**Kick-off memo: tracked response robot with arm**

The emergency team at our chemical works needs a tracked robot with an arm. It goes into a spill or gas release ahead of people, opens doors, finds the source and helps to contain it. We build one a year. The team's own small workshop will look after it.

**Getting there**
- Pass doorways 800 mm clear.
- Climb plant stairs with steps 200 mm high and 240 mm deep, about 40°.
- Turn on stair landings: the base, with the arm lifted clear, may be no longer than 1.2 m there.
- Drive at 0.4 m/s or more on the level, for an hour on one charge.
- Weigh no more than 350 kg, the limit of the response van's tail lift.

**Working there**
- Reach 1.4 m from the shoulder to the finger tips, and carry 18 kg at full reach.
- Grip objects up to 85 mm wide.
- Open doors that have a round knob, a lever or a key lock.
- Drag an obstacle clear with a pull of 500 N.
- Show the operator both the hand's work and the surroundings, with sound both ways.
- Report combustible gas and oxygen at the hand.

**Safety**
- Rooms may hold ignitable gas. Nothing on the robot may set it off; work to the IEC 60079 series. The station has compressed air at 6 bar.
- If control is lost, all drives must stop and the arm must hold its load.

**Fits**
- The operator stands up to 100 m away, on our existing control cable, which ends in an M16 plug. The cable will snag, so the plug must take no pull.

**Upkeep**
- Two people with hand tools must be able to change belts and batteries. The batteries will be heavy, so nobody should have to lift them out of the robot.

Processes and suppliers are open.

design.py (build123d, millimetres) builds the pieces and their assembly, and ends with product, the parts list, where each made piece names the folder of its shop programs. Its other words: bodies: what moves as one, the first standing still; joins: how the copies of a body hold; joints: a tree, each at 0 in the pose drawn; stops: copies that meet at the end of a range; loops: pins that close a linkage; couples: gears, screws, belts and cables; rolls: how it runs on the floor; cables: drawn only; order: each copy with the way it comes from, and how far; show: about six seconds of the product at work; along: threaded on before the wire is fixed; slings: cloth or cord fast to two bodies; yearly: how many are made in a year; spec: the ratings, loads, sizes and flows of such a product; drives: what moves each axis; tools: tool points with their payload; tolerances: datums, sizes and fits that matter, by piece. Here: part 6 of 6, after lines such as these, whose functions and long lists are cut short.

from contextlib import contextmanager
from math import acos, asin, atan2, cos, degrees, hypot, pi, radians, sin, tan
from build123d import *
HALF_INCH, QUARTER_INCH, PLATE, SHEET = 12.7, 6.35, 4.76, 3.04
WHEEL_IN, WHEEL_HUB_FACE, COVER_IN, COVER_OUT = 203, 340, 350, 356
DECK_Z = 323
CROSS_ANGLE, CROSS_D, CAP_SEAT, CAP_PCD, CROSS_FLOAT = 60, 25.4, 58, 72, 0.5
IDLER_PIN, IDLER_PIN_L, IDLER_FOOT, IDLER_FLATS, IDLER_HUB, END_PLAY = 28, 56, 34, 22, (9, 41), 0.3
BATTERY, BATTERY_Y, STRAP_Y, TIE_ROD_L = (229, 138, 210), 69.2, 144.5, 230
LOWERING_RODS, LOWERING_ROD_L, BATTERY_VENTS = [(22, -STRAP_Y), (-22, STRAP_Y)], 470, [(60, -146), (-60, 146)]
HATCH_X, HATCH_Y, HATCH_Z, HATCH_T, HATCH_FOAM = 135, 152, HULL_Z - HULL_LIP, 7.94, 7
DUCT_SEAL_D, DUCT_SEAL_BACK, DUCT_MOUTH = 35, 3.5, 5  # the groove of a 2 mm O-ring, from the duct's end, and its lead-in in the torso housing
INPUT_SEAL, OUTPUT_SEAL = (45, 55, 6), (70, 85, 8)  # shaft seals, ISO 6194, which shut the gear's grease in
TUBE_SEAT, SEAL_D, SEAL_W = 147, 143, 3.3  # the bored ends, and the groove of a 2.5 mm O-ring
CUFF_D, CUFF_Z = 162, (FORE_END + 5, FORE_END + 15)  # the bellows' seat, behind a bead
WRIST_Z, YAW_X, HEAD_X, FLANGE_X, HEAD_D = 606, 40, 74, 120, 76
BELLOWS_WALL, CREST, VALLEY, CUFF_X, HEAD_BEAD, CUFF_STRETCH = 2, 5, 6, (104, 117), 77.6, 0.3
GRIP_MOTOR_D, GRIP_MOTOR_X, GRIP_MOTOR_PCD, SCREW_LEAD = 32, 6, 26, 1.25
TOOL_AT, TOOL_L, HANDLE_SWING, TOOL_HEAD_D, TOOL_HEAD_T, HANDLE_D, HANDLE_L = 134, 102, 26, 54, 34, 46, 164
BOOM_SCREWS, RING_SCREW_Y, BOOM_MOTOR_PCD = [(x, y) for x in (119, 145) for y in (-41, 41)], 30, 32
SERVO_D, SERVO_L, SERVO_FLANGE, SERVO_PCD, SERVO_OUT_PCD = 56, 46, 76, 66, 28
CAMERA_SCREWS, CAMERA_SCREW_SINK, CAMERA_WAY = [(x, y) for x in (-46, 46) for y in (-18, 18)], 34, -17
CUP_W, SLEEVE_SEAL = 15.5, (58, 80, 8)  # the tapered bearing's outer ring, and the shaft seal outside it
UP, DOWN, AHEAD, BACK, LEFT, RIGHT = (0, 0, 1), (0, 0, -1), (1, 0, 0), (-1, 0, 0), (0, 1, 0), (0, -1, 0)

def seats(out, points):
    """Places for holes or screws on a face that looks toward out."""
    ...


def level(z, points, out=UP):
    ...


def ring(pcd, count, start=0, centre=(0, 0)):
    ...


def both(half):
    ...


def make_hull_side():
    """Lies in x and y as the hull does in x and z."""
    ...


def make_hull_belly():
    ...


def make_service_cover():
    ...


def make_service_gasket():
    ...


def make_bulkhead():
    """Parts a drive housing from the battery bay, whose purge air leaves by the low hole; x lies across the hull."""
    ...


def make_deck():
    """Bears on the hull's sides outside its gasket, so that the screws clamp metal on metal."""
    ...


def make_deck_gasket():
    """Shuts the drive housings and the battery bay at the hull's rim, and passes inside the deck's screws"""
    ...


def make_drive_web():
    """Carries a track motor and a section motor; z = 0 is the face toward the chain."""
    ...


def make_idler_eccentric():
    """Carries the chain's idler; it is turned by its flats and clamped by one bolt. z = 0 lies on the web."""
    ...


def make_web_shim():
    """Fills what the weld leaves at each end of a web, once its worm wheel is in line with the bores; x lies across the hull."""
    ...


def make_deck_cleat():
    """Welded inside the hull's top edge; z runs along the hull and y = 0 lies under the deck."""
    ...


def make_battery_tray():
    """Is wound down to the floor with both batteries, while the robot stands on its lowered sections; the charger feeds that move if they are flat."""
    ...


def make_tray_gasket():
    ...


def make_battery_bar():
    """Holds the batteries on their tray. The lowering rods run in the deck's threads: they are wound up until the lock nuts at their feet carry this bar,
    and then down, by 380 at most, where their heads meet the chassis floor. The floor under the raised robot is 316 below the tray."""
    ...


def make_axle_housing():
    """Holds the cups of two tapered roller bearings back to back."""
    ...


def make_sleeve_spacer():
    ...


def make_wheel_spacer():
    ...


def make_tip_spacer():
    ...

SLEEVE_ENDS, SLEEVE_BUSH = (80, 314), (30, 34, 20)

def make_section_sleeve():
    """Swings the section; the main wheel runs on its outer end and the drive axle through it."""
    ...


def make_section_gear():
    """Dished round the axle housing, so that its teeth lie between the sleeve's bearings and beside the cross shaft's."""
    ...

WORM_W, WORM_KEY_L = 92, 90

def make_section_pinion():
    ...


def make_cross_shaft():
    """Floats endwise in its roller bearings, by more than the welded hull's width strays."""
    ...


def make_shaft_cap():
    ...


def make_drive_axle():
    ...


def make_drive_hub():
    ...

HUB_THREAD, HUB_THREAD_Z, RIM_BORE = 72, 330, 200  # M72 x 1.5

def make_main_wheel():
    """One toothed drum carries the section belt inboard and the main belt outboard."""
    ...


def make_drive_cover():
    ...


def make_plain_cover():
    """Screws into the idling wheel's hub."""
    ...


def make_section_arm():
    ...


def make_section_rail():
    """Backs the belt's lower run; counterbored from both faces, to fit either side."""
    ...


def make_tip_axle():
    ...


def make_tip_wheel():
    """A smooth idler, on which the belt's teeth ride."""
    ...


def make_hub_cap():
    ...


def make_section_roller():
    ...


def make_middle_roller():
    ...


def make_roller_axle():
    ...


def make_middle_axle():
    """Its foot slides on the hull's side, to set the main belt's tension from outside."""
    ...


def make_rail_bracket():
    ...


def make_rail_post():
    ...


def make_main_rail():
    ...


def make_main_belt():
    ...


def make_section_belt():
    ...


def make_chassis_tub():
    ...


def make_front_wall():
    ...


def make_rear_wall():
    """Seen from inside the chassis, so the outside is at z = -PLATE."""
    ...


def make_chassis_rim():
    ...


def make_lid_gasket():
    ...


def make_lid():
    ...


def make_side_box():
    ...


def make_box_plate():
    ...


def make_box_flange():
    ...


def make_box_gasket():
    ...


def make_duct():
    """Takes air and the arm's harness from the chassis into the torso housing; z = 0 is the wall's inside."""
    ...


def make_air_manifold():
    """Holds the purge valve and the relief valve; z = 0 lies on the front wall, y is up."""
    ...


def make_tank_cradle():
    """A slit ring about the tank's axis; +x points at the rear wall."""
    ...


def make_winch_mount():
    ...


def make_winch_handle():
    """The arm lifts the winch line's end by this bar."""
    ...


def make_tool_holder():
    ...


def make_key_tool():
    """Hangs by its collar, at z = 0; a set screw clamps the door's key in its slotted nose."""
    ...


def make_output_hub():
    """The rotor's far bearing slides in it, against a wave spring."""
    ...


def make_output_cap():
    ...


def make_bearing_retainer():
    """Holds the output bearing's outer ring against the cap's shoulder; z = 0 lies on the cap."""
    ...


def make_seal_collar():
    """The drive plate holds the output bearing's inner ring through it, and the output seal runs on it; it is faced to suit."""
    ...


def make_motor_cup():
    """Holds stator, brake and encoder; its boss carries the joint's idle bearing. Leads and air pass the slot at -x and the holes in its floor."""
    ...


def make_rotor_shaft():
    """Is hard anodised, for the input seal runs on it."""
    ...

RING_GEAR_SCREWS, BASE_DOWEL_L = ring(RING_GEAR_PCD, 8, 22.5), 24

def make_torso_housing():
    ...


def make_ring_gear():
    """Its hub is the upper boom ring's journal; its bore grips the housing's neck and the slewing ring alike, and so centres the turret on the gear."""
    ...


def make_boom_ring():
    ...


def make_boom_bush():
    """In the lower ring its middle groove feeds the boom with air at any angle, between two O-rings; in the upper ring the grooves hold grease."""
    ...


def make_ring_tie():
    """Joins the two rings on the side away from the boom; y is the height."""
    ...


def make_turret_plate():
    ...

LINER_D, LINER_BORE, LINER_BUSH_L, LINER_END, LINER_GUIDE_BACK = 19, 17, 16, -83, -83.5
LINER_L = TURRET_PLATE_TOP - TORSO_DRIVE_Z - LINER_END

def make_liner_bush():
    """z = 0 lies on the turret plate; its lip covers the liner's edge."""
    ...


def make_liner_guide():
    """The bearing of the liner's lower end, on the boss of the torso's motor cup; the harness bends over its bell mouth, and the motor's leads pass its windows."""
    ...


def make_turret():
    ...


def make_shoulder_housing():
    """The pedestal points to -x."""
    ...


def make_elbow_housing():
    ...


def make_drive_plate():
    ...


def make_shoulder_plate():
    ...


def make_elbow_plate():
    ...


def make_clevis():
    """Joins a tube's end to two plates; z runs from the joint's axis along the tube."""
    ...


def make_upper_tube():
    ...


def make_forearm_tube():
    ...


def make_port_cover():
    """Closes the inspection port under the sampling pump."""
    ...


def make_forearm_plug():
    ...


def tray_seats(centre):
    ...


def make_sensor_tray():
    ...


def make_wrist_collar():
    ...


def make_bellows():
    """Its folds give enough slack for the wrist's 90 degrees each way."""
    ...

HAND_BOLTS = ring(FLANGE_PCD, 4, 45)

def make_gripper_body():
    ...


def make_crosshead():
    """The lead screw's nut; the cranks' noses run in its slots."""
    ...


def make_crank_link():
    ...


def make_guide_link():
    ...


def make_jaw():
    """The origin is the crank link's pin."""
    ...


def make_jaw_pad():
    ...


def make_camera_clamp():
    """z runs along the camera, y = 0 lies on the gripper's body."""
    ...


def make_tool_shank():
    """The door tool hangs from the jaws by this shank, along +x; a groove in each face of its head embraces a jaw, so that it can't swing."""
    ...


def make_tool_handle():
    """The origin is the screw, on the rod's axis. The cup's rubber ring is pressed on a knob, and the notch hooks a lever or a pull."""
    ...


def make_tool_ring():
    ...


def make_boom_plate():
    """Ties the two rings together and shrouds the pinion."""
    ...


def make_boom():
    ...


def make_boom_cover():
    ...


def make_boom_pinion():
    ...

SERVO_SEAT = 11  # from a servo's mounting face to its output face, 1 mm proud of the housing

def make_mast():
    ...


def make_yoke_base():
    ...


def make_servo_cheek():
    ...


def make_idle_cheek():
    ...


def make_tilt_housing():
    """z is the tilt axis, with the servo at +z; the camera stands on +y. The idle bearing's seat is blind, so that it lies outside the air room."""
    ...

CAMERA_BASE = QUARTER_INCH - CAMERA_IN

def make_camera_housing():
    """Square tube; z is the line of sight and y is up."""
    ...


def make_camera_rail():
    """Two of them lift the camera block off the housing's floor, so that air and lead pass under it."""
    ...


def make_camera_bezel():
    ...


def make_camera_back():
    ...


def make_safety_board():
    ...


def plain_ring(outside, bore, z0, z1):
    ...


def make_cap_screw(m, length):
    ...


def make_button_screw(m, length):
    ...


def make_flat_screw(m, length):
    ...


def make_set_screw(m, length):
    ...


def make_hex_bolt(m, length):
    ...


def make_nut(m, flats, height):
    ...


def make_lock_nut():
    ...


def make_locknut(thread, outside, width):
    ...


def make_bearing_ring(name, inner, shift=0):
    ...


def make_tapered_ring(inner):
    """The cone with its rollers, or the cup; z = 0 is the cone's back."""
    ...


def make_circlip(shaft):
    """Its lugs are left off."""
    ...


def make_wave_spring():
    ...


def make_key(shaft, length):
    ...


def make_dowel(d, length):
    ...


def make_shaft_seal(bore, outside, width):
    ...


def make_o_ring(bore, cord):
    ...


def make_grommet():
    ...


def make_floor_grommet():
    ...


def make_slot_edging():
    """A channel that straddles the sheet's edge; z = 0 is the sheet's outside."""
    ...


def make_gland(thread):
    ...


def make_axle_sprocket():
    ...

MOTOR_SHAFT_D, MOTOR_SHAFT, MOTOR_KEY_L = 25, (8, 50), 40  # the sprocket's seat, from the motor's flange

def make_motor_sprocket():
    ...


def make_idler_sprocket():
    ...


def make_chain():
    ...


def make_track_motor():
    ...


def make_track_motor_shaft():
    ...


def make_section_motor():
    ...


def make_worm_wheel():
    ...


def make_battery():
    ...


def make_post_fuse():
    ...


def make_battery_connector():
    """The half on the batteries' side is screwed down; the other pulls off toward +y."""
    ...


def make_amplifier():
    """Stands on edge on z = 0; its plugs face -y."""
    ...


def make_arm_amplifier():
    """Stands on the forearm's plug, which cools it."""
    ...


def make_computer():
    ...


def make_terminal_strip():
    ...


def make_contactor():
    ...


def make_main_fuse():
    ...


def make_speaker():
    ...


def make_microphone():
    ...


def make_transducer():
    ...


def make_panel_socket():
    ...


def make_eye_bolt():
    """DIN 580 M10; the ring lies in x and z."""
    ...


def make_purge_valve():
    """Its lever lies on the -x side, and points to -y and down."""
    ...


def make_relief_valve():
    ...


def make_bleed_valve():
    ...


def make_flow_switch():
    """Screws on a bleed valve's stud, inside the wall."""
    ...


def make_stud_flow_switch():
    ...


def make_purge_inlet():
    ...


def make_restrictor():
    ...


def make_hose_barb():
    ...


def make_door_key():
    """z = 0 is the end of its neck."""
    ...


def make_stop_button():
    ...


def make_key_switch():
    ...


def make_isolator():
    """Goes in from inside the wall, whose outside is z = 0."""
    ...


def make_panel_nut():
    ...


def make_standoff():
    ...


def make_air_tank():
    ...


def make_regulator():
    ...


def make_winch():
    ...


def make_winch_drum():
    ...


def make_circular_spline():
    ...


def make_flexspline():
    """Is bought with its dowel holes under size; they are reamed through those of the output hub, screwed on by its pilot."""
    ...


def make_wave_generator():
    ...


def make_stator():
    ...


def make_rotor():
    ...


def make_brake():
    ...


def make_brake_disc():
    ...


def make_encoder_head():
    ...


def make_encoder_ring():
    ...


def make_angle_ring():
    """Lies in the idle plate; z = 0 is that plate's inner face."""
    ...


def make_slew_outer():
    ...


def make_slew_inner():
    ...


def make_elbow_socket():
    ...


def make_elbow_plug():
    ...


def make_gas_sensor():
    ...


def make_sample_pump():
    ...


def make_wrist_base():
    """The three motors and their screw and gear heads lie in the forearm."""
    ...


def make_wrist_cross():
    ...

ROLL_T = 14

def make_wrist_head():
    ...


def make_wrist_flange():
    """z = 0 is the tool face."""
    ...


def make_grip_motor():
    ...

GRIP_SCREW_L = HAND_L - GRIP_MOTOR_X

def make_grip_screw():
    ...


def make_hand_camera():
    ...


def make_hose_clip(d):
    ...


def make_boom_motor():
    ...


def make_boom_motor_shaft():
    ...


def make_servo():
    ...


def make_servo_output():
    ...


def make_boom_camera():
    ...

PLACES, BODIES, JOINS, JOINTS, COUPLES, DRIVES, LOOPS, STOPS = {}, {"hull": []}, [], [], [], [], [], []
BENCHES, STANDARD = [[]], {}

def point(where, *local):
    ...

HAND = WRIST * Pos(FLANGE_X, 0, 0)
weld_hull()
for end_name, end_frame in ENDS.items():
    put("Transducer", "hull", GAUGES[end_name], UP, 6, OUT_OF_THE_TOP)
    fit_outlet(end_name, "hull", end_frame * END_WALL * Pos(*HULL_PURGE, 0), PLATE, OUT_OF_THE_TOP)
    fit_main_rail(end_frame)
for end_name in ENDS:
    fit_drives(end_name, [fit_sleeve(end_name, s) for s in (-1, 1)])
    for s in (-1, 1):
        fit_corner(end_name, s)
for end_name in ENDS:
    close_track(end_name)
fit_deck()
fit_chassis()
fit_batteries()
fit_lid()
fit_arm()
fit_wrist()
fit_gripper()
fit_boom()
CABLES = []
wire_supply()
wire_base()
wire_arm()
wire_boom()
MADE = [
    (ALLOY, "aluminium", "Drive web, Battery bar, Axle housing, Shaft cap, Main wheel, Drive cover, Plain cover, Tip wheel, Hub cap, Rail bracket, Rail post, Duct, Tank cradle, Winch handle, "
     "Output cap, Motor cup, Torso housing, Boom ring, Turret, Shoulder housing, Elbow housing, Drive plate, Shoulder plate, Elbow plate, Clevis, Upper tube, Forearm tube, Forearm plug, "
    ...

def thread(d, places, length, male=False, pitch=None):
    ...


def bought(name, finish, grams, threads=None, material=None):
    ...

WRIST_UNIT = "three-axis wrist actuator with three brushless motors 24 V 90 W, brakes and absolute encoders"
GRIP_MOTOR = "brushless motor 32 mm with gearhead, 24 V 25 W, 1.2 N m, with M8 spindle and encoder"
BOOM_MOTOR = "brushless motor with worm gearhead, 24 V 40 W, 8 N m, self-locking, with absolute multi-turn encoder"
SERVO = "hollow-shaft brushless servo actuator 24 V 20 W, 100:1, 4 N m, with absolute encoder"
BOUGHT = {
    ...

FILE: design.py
    "Elbow socket": bought("sealed socket MIL-DTL-38999 shell 15, insert 15-19, 19 x 7.5 A", "dark grey paint", 30, thread(25, level(16, [(0, 0)]), 10, True, 1.27)),
    "Elbow plug": bought("angled plug MIL-DTL-38999 shell 15, insert 15-19, 19 x 7.5 A", "dark grey paint", 90, thread(25, level(16, [(0, 0)]), 10, pitch=1.27)),
    "Gas sensor": bought("combustible gas and oxygen sensor module 5 V 1 W", "grey plastic", 260, thread(4, level(0, tray_seats((0, 0))), 8)),
    "Sample pump": bought("brushless diaphragm pump 24 V 2 W", "black plastic", 110, thread(4, level(0, tray_seats((0, 0))), 8)),
    "Wrist base": bought(WRIST_UNIT, "aluminium", 2900), "Wrist cross": bought(WRIST_UNIT, "steel", 450), "Wrist head": bought(WRIST_UNIT, "aluminium", 330),
    "Wrist flange": bought(WRIST_UNIT, "steel", 200, thread(6, level(0, HAND_BOLTS), ROLL_T)),
    "Large clip": {**bought("worm-drive hose clip 160-180 x 9", "stainless steel", 42), "flexible": True},
    "Small clip": {**bought("worm-drive hose clip 70-90 x 9", "stainless steel", 25), "flexible": True},
    "Grip motor": bought(GRIP_MOTOR, "blackened steel", 170, thread(3, level(0, [(0, y) for y in both(GRIP_MOTOR_PCD / 2)]), 6)),
    "Grip screw": bought(GRIP_MOTOR, "steel", 30, thread(8, level(GRIP_SCREW_L, [(0, 0)]), GRIP_SCREW_L - 2, True)),
    "Hand camera": bought("sealed colour bullet camera 12 V 1.5 W", "black paint", 70),
    "Boom motor": bought(BOOM_MOTOR, "blackened steel", 560, thread(3, level(0, ring(BOOM_MOTOR_PCD, 4, 45), DOWN), 6)),
    "Boom motor shaft": bought(BOOM_MOTOR, "steel", 40),
    "Servo": bought(SERVO, "blackened steel", 480), "Servo output": bought(SERVO, "steel", 140, thread(4, level(SERVO_SEAT, ring(SERVO_OUT_PCD, 4, 45)), 10)),
    "Boom camera": bought("colour zoom camera block 12 V 4 W", "black plastic", 260, thread(5, seats(RIGHT, [(x, CAMERA_BASE, z) for z, x in CAMERA_SCREWS]), 10)),
    "Window": bought("toughened glass disc 60 x 3", "clear", 21, material="glass"),
}
PIECES = {name: {"folder": name.lower().replace(" ", "_"), "material": material, "finish": finish} for material, finish, names in MADE for name in names.split(", ")}
PIECES["Plain cover"]["threads"] = thread(HUB_THREAD, level(WHEEL_HUB_FACE - 3, [(0, 0)]), 7, True, 1.5)
PIECES["Battery tray"]["threads"] = thread(6, level(HATCH_Z, [(0, y) for y in both(STRAP_Y)]), HATCH_T) + thread(5, level(HATCH_Z, BATTERY_VENTS), HATCH_T)
PIECES["Deck"]["threads"] = thread(6, level(DECK_Z, LOWERING_RODS), HALF_INCH)

PIECES["Main wheel"]["threads"] = thread(HUB_THREAD, level(WHEEL_HUB_FACE, [(0, 0)]), 10, pitch=1.5)


def copies(name, piece):
    return [where * piece for where in PLACES[name]]


if __name__ == "__main__":
    assembly = Compound(children=[
        *copies("Hull belly", make_hull_belly()),  # Hull belly
        *copies("Bulkhead", make_bulkhead()),  # Bulkhead
        *copies("Hull side", make_hull_side()),  # Hull side
        *copies("Deck cleat", make_deck_cleat()),  # Deck cleat
        *copies("Rail bracket", make_rail_bracket()),  # Rail bracket
        *copies("Rail post", make_rail_post()),  # Rail post
        *copies("Main rail", make_main_rail()),  # Main rail
        *copies("Middle axle", make_middle_axle()),  # Middle axle
        *copies("Middle roller", make_middle_roller()),  # Middle roller
        *copies("Axle housing", make_axle_housing()),  # Axle housing
        *copies("Sleeve spacer", make_sleeve_spacer()),  # Sleeve spacer
        *copies("Section sleeve", make_section_sleeve()),  # Section sleeve
        *copies("Section gear", make_section_gear()),  # Section gear
        *copies("Drive axle", make_drive_axle()),  # Drive axle
        *copies("Drive web", make_drive_web()),  # Drive web
        *copies("Web shim", make_web_shim()),  # Web shim
        *copies("Cross shaft", make_cross_shaft()),  # Cross shaft
        *copies("Section pinion", make_section_pinion()),  # Section pinion
        *copies("Shaft cap", make_shaft_cap()),  # Shaft cap
        *copies("Service gasket", make_service_gasket()),  # Service gasket
        *copies("Service cover", make_service_cover()),  # Service cover
        *copies("Section arm", make_section_arm()),  # Section arm
        *copies("Tip axle", make_tip_axle()),  # Tip axle
        *copies("Roller axle", make_roller_axle()),  # Roller axle
        *copies("Section rail", make_section_rail()),  # Section rail
        *copies("Tip wheel", make_tip_wheel()),  # Tip wheel
        *copies("Tip spacer", make_tip_spacer()),  # Tip spacer
        *copies("Hub cap", make_hub_cap()),  # Hub cap
        *copies("Section roller", make_section_roller()),  # Section roller
        *copies("Main wheel", make_main_wheel()),  # Main wheel
        *copies("Wheel spacer", make_wheel_spacer()),  # Wheel spacer
        *copies("Drive hub", make_drive_hub()),  # Drive hub
        *copies("Drive cover", make_drive_cover()),  # Drive cover
        *copies("Plain cover", make_plain_cover()),  # Plain cover
        *copies("Torso housing", make_torso_housing()),  # Torso housing
        *copies("Motor cup", make_motor_cup()),  # Motor cup
        *copies("Rotor shaft", make_rotor_shaft()),  # Rotor shaft
        *copies("Output hub", make_output_hub()),  # Output hub
        *copies("Boom ring", make_boom_ring()),  # Boom ring
        *copies("Boom bush", make_boom_bush()),  # Boom bush
        *copies("Ring tie", make_ring_tie()),  # Ring tie
        *copies("Ring gear", make_ring_gear()),  # Ring gear
        *copies("Turret plate", make_turret_plate()),  # Turret plate
        *copies("Liner bush", make_liner_bush()),  # Liner bush
        *copies("Deck", make_deck()),  # Deck
        *copies("Deck gasket", make_deck_gasket()),  # Deck gasket
        *copies("Chassis tub", make_chassis_tub()),  # Chassis tub
        *copies("Front wall", make_front_wall()),  # Front wall
        *copies("Rear wall", make_rear_wall()),  # Rear wall
        *copies("Chassis rim", make_chassis_rim()),  # Chassis rim
        *copies("Side box", make_side_box()),  # Side box
        *copies("Box plate", make_box_plate()),  # Box plate
        *copies("Box flange", make_box_flange()),  # Box flange
        *copies("Box gasket", make_box_gasket()),  # Box gasket
        *copies("Air manifold", make_air_manifold()),  # Air manifold
        *copies("Tank cradle", make_tank_cradle()),  # Tank cradle
        *copies("Duct", make_duct()),  # Duct
        *copies("Safety board", make_safety_board()),  # Safety board
        *copies("Lid gasket", make_lid_gasket()),  # Lid gasket
        *copies("Lid", make_lid()),  # Lid
        *copies("Winch mount", make_winch_mount()),  # Winch mount
        *copies("Winch handle", make_winch_handle()),  # Winch handle
        *copies("Tool holder", make_tool_holder()),  # Tool holder
        *copies("Key tool", make_key_tool()),  # Key tool
        *copies("Shoulder housing", make_shoulder_housing()),  # Shoulder housing
        *copies("Output cap", make_output_cap()),  # Output cap
        *copies("Turret", make_turret()),  # Turret
        *copies("Upper tube", make_upper_tube()),  # Upper tube
        *copies("Clevis", make_clevis()),  # Clevis
        *copies("Drive plate", make_drive_plate()),  # Drive plate
        *copies("Shoulder plate", make_shoulder_plate()),  # Shoulder plate
        *copies("Elbow housing", make_elbow_housing()),  # Elbow housing
        *copies("Forearm plug", make_forearm_plug()),  # Forearm plug
        *copies("Elbow plate", make_elbow_plate()),  # Elbow plate
        *copies("Forearm tube", make_forearm_tube()),  # Forearm tube
        *copies("Sensor tray", make_sensor_tray()),  # Sensor tray
        *copies("Wrist collar", make_wrist_collar()),  # Wrist collar
        *copies("Bellows", make_bellows()),  # Bellows
        *copies("Gripper body", make_gripper_body()),  # Gripper body
        *copies("Crosshead", make_crosshead()),  # Crosshead
        *copies("Crank link", make_crank_link()),  # Crank link
        *copies("Guide link", make_guide_link()),  # Guide link
        *copies("Camera clamp", make_camera_clamp()),  # Camera clamp
        *copies("Jaw", make_jaw()),  # Jaw
        *copies("Jaw pad", make_jaw_pad()),  # Jaw pad
        *copies("Tool shank", make_tool_shank()),  # Tool shank
        *copies("Tool handle", make_tool_handle()),  # Tool handle
        *copies("Tool ring", make_tool_ring()),  # Tool ring
        *copies("Boom", make_boom()),  # Boom
        *copies("Boom pinion", make_boom_pinion()),  # Boom pinion
        *copies("Boom plate", make_boom_plate()),  # Boom plate
        *copies("Boom cover", make_boom_cover()),  # Boom cover
        *copies("Mast", make_mast()),  # Mast
        *copies("Yoke base", make_yoke_base()),  # Yoke base
        *copies("Tilt housing", make_tilt_housing()),  # Tilt housing
        *copies("Camera housing", make_camera_housing()),  # Camera housing
        *copies("Camera bezel", make_camera_bezel()),  # Camera bezel
        *copies("Camera back", make_camera_back()),  # Camera back
        *copies("Servo cheek", make_servo_cheek()),  # Servo cheek
        *copies("Idle cheek", make_idle_cheek()),  # Idle cheek
        *copies("Battery tray", make_battery_tray()),  # Battery tray
        *copies("Tray gasket", make_tray_gasket()),  # Tray gasket
        *copies("Battery bar", make_battery_bar()),  # Battery bar
        *copies("Idler eccentric", make_idler_eccentric()),  # Idler eccentric
        *copies("Bearing retainer", make_bearing_retainer()),  # Bearing retainer
        *copies("Seal collar", make_seal_collar()),  # Seal collar
        *copies("Liner guide", make_liner_guide()),  # Liner guide
        *copies("Port cover", make_port_cover()),  # Port cover
        *copies("Camera rail", make_camera_rail()),  # Camera rail
        *copies("Transducer", make_transducer()),  # Transducer
        *copies("Washer", plain_ring(20, 10.5, 0, 2)),  # Washer
        *copies("Wide washer", plain_ring(34, 11, 0, 3)),  # Wide washer
        *copies("Axle bush", plain_ring(SLEEVE_BUSH[1], SLEEVE_BUSH[0], 0, SLEEVE_BUSH[2])),  # Axle bush
        *copies("Sleeve seal", make_shaft_seal(*SLEEVE_SEAL)),  # Sleeve seal
        *copies("Axle sprocket", make_axle_sprocket()),  # Axle sprocket
        *copies("Track motor", make_track_motor()),  # Track motor
        *copies("Track motor shaft", make_track_motor_shaft()),  # Track motor shaft
        *copies("Motor sprocket", make_motor_sprocket()),  # Motor sprocket
        *copies("Section motor", make_section_motor()),  # Section motor
        *copies("Worm wheel", make_worm_wheel()),  # Worm wheel
        *copies("Chain", make_chain()),  # Chain
        *copies("Idler sprocket", make_idler_sprocket()),  # Idler sprocket
        *copies("Circlip 25", make_circlip(25)),  # Circlip 25
        *copies("Circlip 28", make_circlip(IDLER_PIN)),  # Circlip 28
        *copies("Locknut M40", make_locknut(40, 58, 9)),  # Locknut M40
        *copies("Section belt", make_section_belt()),  # Section belt
        *copies("Main belt", make_main_belt()),  # Main belt
        *copies("Circular spline", make_circular_spline()),  # Circular spline
        *copies("Brake", make_brake()),  # Brake
        *copies("Brake disc", make_brake_disc()),  # Brake disc
        *copies("Stator", make_stator()),  # Stator
        *copies("Rotor", make_rotor()),  # Rotor
        *copies("Wave generator", make_wave_generator()),  # Wave generator
        *copies("Encoder head", make_encoder_head()),  # Encoder head
        *copies("Encoder ring", make_encoder_ring()),  # Encoder ring
        *copies("Flexspline", make_flexspline()),  # Flexspline
        *copies("Dowel 6x40", make_dowel(6, 40)),  # Dowel 6x40
        *copies("Slewing ring outer", make_slew_outer()),  # Slewing ring outer
        *copies("Slewing ring inner", make_slew_inner()),  # Slewing ring inner
        *copies("Liner", plain_ring(LINER_D, LINER_BORE, -LINER_L, 0)),  # Liner
        *copies("Wave spring", make_wave_spring()),  # Wave spring
        *copies("Slot edging", make_slot_edging()),  # Slot edging
        *copies("Amplifier", make_amplifier()),  # Amplifier
        *copies("Arm amplifier", make_arm_amplifier()),  # Arm amplifier
        *copies("Purge valve", make_purge_valve()),  # Purge valve
        *copies("Relief valve", make_relief_valve()),  # Relief valve
        *copies("Flow switch", make_flow_switch()),  # Flow switch
        *copies("Stud flow switch", make_stud_flow_switch()),  # Stud flow switch
        *copies("Restrictor", make_restrictor()),  # Restrictor
        *copies("Bleed valve", make_bleed_valve()),  # Bleed valve
        *copies("Purge inlet", make_purge_inlet()),  # Purge inlet
        *copies("Hose barb", make_hose_barb()),  # Hose barb
        *copies("Grommet", make_grommet()),  # Grommet
        *copies("Speaker", make_speaker()),  # Speaker
        *copies("Microphone", make_microphone()),  # Microphone
        *copies("Gland M12", make_gland(12)),  # Gland M12
        *copies("Tether socket", make_panel_socket()),  # Tether socket
        *copies("Tether eye", make_eye_bolt()),  # Tether eye
        *copies("Charging socket", make_panel_socket()),  # Charging socket
        *copies("Stop button", make_stop_button()),  # Stop button
        *copies("Panel nut", make_panel_nut()),  # Panel nut
        *copies("Key switch", make_key_switch()),  # Key switch
        *copies("Isolator", make_isolator()),  # Isolator
        *copies("Air tank", make_air_tank()),  # Air tank
        *copies("Regulator", make_regulator()),  # Regulator
        *copies("Floor grommet", make_floor_grommet()),  # Floor grommet
        *copies("Computer", make_computer()),  # Computer
        *copies("Contactor", make_contactor()),  # Contactor
        *copies("Main fuse", make_main_fuse()),  # Main fuse
        *copies("Terminal strip", make_terminal_strip()),  # Terminal strip
        *copies("Standoff", make_standoff()),  # Standoff
        *copies("Winch", make_winch()),  # Winch
        *copies("Winch drum", make_winch_drum()),  # Winch drum
        *copies("Dowel 8x80", make_dowel(8, 80)),  # Dowel 8x80
        *copies("Door key", make_door_key()),  # Door key
        *copies("Dowel 8x24", make_dowel(8, BASE_DOWEL_L)),  # Dowel 8x24
        *copies("Dowel 8x40", make_dowel(8, 40)),  # Dowel 8x40
        *copies("Input seal", make_shaft_seal(*INPUT_SEAL)),  # Input seal
        *copies("Output seal", make_shaft_seal(*OUTPUT_SEAL)),  # Output seal
        *copies("Gland M16", make_gland(16)),  # Gland M16
        *copies("Gland M25", make_gland(25)),  # Gland M25
        *copies("Dowel 10x24", make_dowel(10, 24)),  # Dowel 10x24
        *copies("O-ring", make_o_ring(SEAL_D, 2.5)),  # O-ring
        *copies("Boom O-ring", make_o_ring(183.5, 2)),  # Boom O-ring
        *copies("Duct O-ring", make_o_ring(DUCT_SEAL_D, 2)),  # Duct O-ring
        *copies("Angle ring", make_angle_ring()),  # Angle ring
        *copies("Elbow socket", make_elbow_socket()),  # Elbow socket
        *copies("Elbow plug", make_elbow_plug()),  # Elbow plug
        *copies("Gas sensor", make_gas_sensor()),  # Gas sensor
        *copies("Sample pump", make_sample_pump()),  # Sample pump
        *copies("Wrist base", make_wrist_base()),  # Wrist base
        *copies("Wrist cross", make_wrist_cross()),  # Wrist cross
        *copies("Wrist head", make_wrist_head()),  # Wrist head
        *copies("Wrist flange", make_wrist_flange()),  # Wrist flange
        *copies("Large clip", make_hose_clip(CUFF_D + 2 * BELLOWS_WALL)),  # Large clip
        *copies("Small clip", make_hose_clip(HEAD_D - CUFF_STRETCH + 2 * BELLOWS_WALL)),  # Small clip
        *copies("Grip motor", make_grip_motor()),  # Grip motor
        *copies("Grip screw", make_grip_screw()),  # Grip screw
        *copies("Dowel 6x50", make_dowel(6, 50)),  # Dowel 6x50
        *copies("Hand camera", make_hand_camera()),  # Hand camera
        *copies("Dowel 6x32", make_dowel(6, 32)),  # Dowel 6x32
        *copies("Boom motor", make_boom_motor()),  # Boom motor
        *copies("Boom motor shaft", make_boom_motor_shaft()),  # Boom motor shaft
        *copies("Servo", make_servo()),  # Servo
        *copies("Servo output", make_servo_output()),  # Servo output
        *copies("Boom camera", make_boom_camera()),  # Boom camera
        *copies("Window", plain_ring(60, 0, 0, 3)),  # Window
        *copies("Dowel 8x16", make_dowel(8, 16)),  # Dowel 8x16
        *copies("Battery", make_battery()),  # Battery
        *copies("Post fuse", make_post_fuse()),  # Post fuse
        *copies("Battery connector", make_battery_connector()),  # Battery connector
        *copies("Tie rod", plain_ring(6, 0, -TIE_ROD_L, 0)),  # Tie rod
        *copies("Nut", make_nut(6, 10, 5.2)),  # Nut
        *copies("Lowering rod", plain_ring(6, 0, -LOWERING_ROD_L, 0)),  # Lowering rod
        *copies("Lock nut", make_lock_nut()),  # Lock nut
        *copies("Bearing NJ2204 inner", make_bearing_ring("NJ2204", True)),  # Bearing NJ2204 inner
        *copies("Bearing NJ2204 outer", make_bearing_ring("NJ2204", False, CROSS_FLOAT)),  # Bearing NJ2204 outer
        *copies("Bearing 32010 inner", make_tapered_ring(True)),  # Bearing 32010 inner
        *copies("Bearing 32010 outer", make_tapered_ring(False)),  # Bearing 32010 outer
        *copies("Bearing 6008 inner", make_bearing_ring("6008", True)),  # Bearing 6008 inner
        *copies("Bearing 6008 outer", make_bearing_ring("6008", False)),  # Bearing 6008 outer
        *copies("Bearing 608 inner", make_bearing_ring("608", True)),  # Bearing 608 inner
        *copies("Bearing 608 outer", make_bearing_ring("608", False)),  # Bearing 608 outer
        *copies("Bearing 6205 inner", make_bearing_ring("6205", True)),  # Bearing 6205 inner
        *copies("Bearing 6205 outer", make_bearing_ring("6205", False)),  # Bearing 6205 outer
        *copies("Bearing 6805 inner", make_bearing_ring("6805", True)),  # Bearing 6805 inner
        *copies("Bearing 6805 outer", make_bearing_ring("6805", False)),  # Bearing 6805 outer
        *copies("Bearing 6816 inner", make_bearing_ring("6816", True)),  # Bearing 6816 inner
        *copies("Bearing 6816 outer", make_bearing_ring("6816", False)),  # Bearing 6816 outer
        *copies("Bearing 6913 inner", make_bearing_ring("6913", True)),  # Bearing 6913 inner
        *copies("Bearing 6913 outer", make_bearing_ring("6913", False)),  # Bearing 6913 outer
        *copies("Button screw M10x20", make_button_screw(10, 20)),  # Button screw M10x20
        *copies("Button screw M10x25", make_button_screw(10, 25)),  # Button screw M10x25
        *copies("Button screw M10x30", make_button_screw(10, 30)),  # Button screw M10x30
        *copies("Button screw M3x10", make_button_screw(3, 10)),  # Button screw M3x10
        *copies("Button screw M3x12", make_button_screw(3, 12)),  # Button screw M3x12
        *copies("Button screw M3x6", make_button_screw(3, 6)),  # Button screw M3x6
        *copies("Button screw M3x8", make_button_screw(3, 8)),  # Button screw M3x8
        *copies("Button screw M4x10", make_button_screw(4, 10)),  # Button screw M4x10
        *copies("Button screw M4x12", make_button_screw(4, 12)),  # Button screw M4x12
        *copies("Button screw M4x16", make_button_screw(4, 16)),  # Button screw M4x16
        *copies("Button screw M4x8", make_button_screw(4, 8)),  # Button screw M4x8
        *copies("Button screw M5x10", make_button_screw(5, 10)),  # Button screw M5x10
        *copies("Button screw M5x12", make_button_screw(5, 12)),  # Button screw M5x12
        *copies("Button screw M5x16", make_button_screw(5, 16)),  # Button screw M5x16
        *copies("Button screw M5x25", make_button_screw(5, 25)),  # Button screw M5x25
        *copies("Button screw M6x16", make_button_screw(6, 16)),  # Button screw M6x16
        *copies("Button screw M6x20", make_button_screw(6, 20)),  # Button screw M6x20
        *copies("Button screw M6x35", make_button_screw(6, 35)),  # Button screw M6x35
        *copies("Button screw M8x25", make_button_screw(8, 25)),  # Button screw M8x25
        *copies("Cap screw M10x22", make_cap_screw(10, 22)),  # Cap screw M10x22
        *copies("Cap screw M3x12", make_cap_screw(3, 12)),  # Cap screw M3x12
        *copies("Cap screw M4x12", make_cap_screw(4, 12)),  # Cap screw M4x12
        *copies("Cap screw M4x16", make_cap_screw(4, 16)),  # Cap screw M4x16
        *copies("Cap screw M4x25", make_cap_screw(4, 25)),  # Cap screw M4x25
        *copies("Cap screw M4x45", make_cap_screw(4, 45)),  # Cap screw M4x45
        *copies("Cap screw M4x8", make_cap_screw(4, 8)),  # Cap screw M4x8
        *copies("Cap screw M5x16", make_cap_screw(5, 16)),  # Cap screw M5x16
        *copies("Cap screw M5x25", make_cap_screw(5, 25)),  # Cap screw M5x25
        *copies("Cap screw M5x30", make_cap_screw(5, 30)),  # Cap screw M5x30
        *copies("Cap screw M5x60", make_cap_screw(5, 60)),  # Cap screw M5x60
        *copies("Cap screw M5x65", make_cap_screw(5, 65)),  # Cap screw M5x65
        *copies("Cap screw M5x70", make_cap_screw(5, 70)),  # Cap screw M5x70
        *copies("Cap screw M6x25", make_cap_screw(6, 25)),  # Cap screw M6x25
        *copies("Cap screw M6x30", make_cap_screw(6, 30)),  # Cap screw M6x30
        *copies("Cap screw M8x22", make_cap_screw(8, 22)),  # Cap screw M8x22
        *copies("Cap screw M8x25", make_cap_screw(8, 25)),  # Cap screw M8x25
        *copies("Cap screw M8x50", make_cap_screw(8, 50)),  # Cap screw M8x50
        *copies("Flat screw M3x10", make_flat_screw(3, 10)),  # Flat screw M3x10
        *copies("Flat screw M4x12", make_flat_screw(4, 12)),  # Flat screw M4x12
        *copies("Flat screw M4x16", make_flat_screw(4, 16)),  # Flat screw M4x16
        *copies("Flat screw M5x12", make_flat_screw(5, 12)),  # Flat screw M5x12
        *copies("Flat screw M5x16", make_flat_screw(5, 16)),  # Flat screw M5x16
        *copies("Flat screw M6x16", make_flat_screw(6, 16)),  # Flat screw M6x16
        *copies("Flat screw M6x20", make_flat_screw(6, 20)),  # Flat screw M6x20
        *copies("Flat screw M6x22", make_flat_screw(6, 22)),  # Flat screw M6x22
        *copies("Flat screw M6x25", make_flat_screw(6, 25)),  # Flat screw M6x25
        *copies("Flat screw M6x30", make_flat_screw(6, 30)),  # Flat screw M6x30
        *copies("Flat screw M8x50", make_flat_screw(8, 50)),  # Flat screw M8x50
        *copies("Hex bolt M10x25", make_hex_bolt(10, 25)),  # Hex bolt M10x25
        *copies("Hex bolt M10x70", make_hex_bolt(10, 70)),  # Hex bolt M10x70
        *copies("Key 3x3x22", make_key(10, 22)),  # Key 3x3x22
        *copies("Key 8x7x40", make_key(MOTOR_SHAFT_D, MOTOR_KEY_L)),  # Key 8x7x40
        *copies("Key 8x7x90", make_key(CROSS_D, WORM_KEY_L)),  # Key 8x7x90
        *copies("Set screw M4x4", make_set_screw(4, 4)),  # Set screw M4x4
        *copies("Set screw M5x6", make_set_screw(5, 6)),  # Set screw M5x6
        *copies("Set screw M6x6", make_set_screw(6, 6)),  # Set screw M6x6
        *copies("Set screw M8x6", make_set_screw(8, 6)),  # Set screw M8x6
        *copies("Set screw M8x8", make_set_screw(8, 8)),  # Set screw M8x8
    ])

product = {
    "name": "Hazardous materials response robot",
    "yearly": 1,
    "pieces": {**PIECES, **BOUGHT, **STANDARD},
    "bodies": BODIES,
    "joins": JOINS,
    "joints": JOINTS,
    "stops": STOPS,
    "loops": LOOPS,
    "couples": COUPLES,
    "drives": DRIVES,
    "slings": [["Bellows-1", "forearm", "wrist head"]],
    "rolls": {"along": [1, 0, 0], "wheels": [["front right wheel", "Main belt-1"], ["rear left wheel", "Main belt-2"]], "driven_by": "front right wheel"},
    # for the full payload at full reach ahead, the front sections are lowered to the floor as outriggers;
    # while they are up, the computer keeps the arm within 700 of the shoulder
    "tools": [{"on": "Gripper body-1", "at": point(HAND, TOOL_AT, 0, 0), "payload_kg": 18}],
    # these pairs are screwed together on the bench, and their dowel holes reamed through both
    "tolerances": {"together": [["Output hub", "Drive plate"], ["Output hub", "Turret plate"], ["Deck", "Torso housing"], ["Turret", "Shoulder housing"]]},
    "cables": CABLES,
    "order": BENCHES[0],
    "show": [
        {"move": {"front right wheel": 60, "rear left wheel": 60, "front section": -37.7, "rear section": -35, "boom": -35, "pan": 30}, "seconds": 1.5},
        {"move": {"torso": -25, "shoulder": 55, "elbow": -52, "wrist pitch": -18, "tilt": -20}, "seconds": 1.5},
        {"move": {"wrist roll": 180, "wrist yaw": 20, "winch": 180}, "seconds": 1},
        {"move": {"wrist roll": 0, "wrist yaw": 0}, "seconds": 0.8},
        {"move": {"gripper": 3}, "seconds": 0.4},
        {"move": {"gripper": 0, "torso": 0, "shoulder": 0, "elbow": 0, "wrist pitch": 0, "tilt": 0, "boom": 0, "pan": 0}, "seconds": 0.8},
        {"move": {"front section": 0, "rear section": 0}, "seconds": 0.5},
    ],
    "spec": {"grams": 275000, "volts": 24},
}
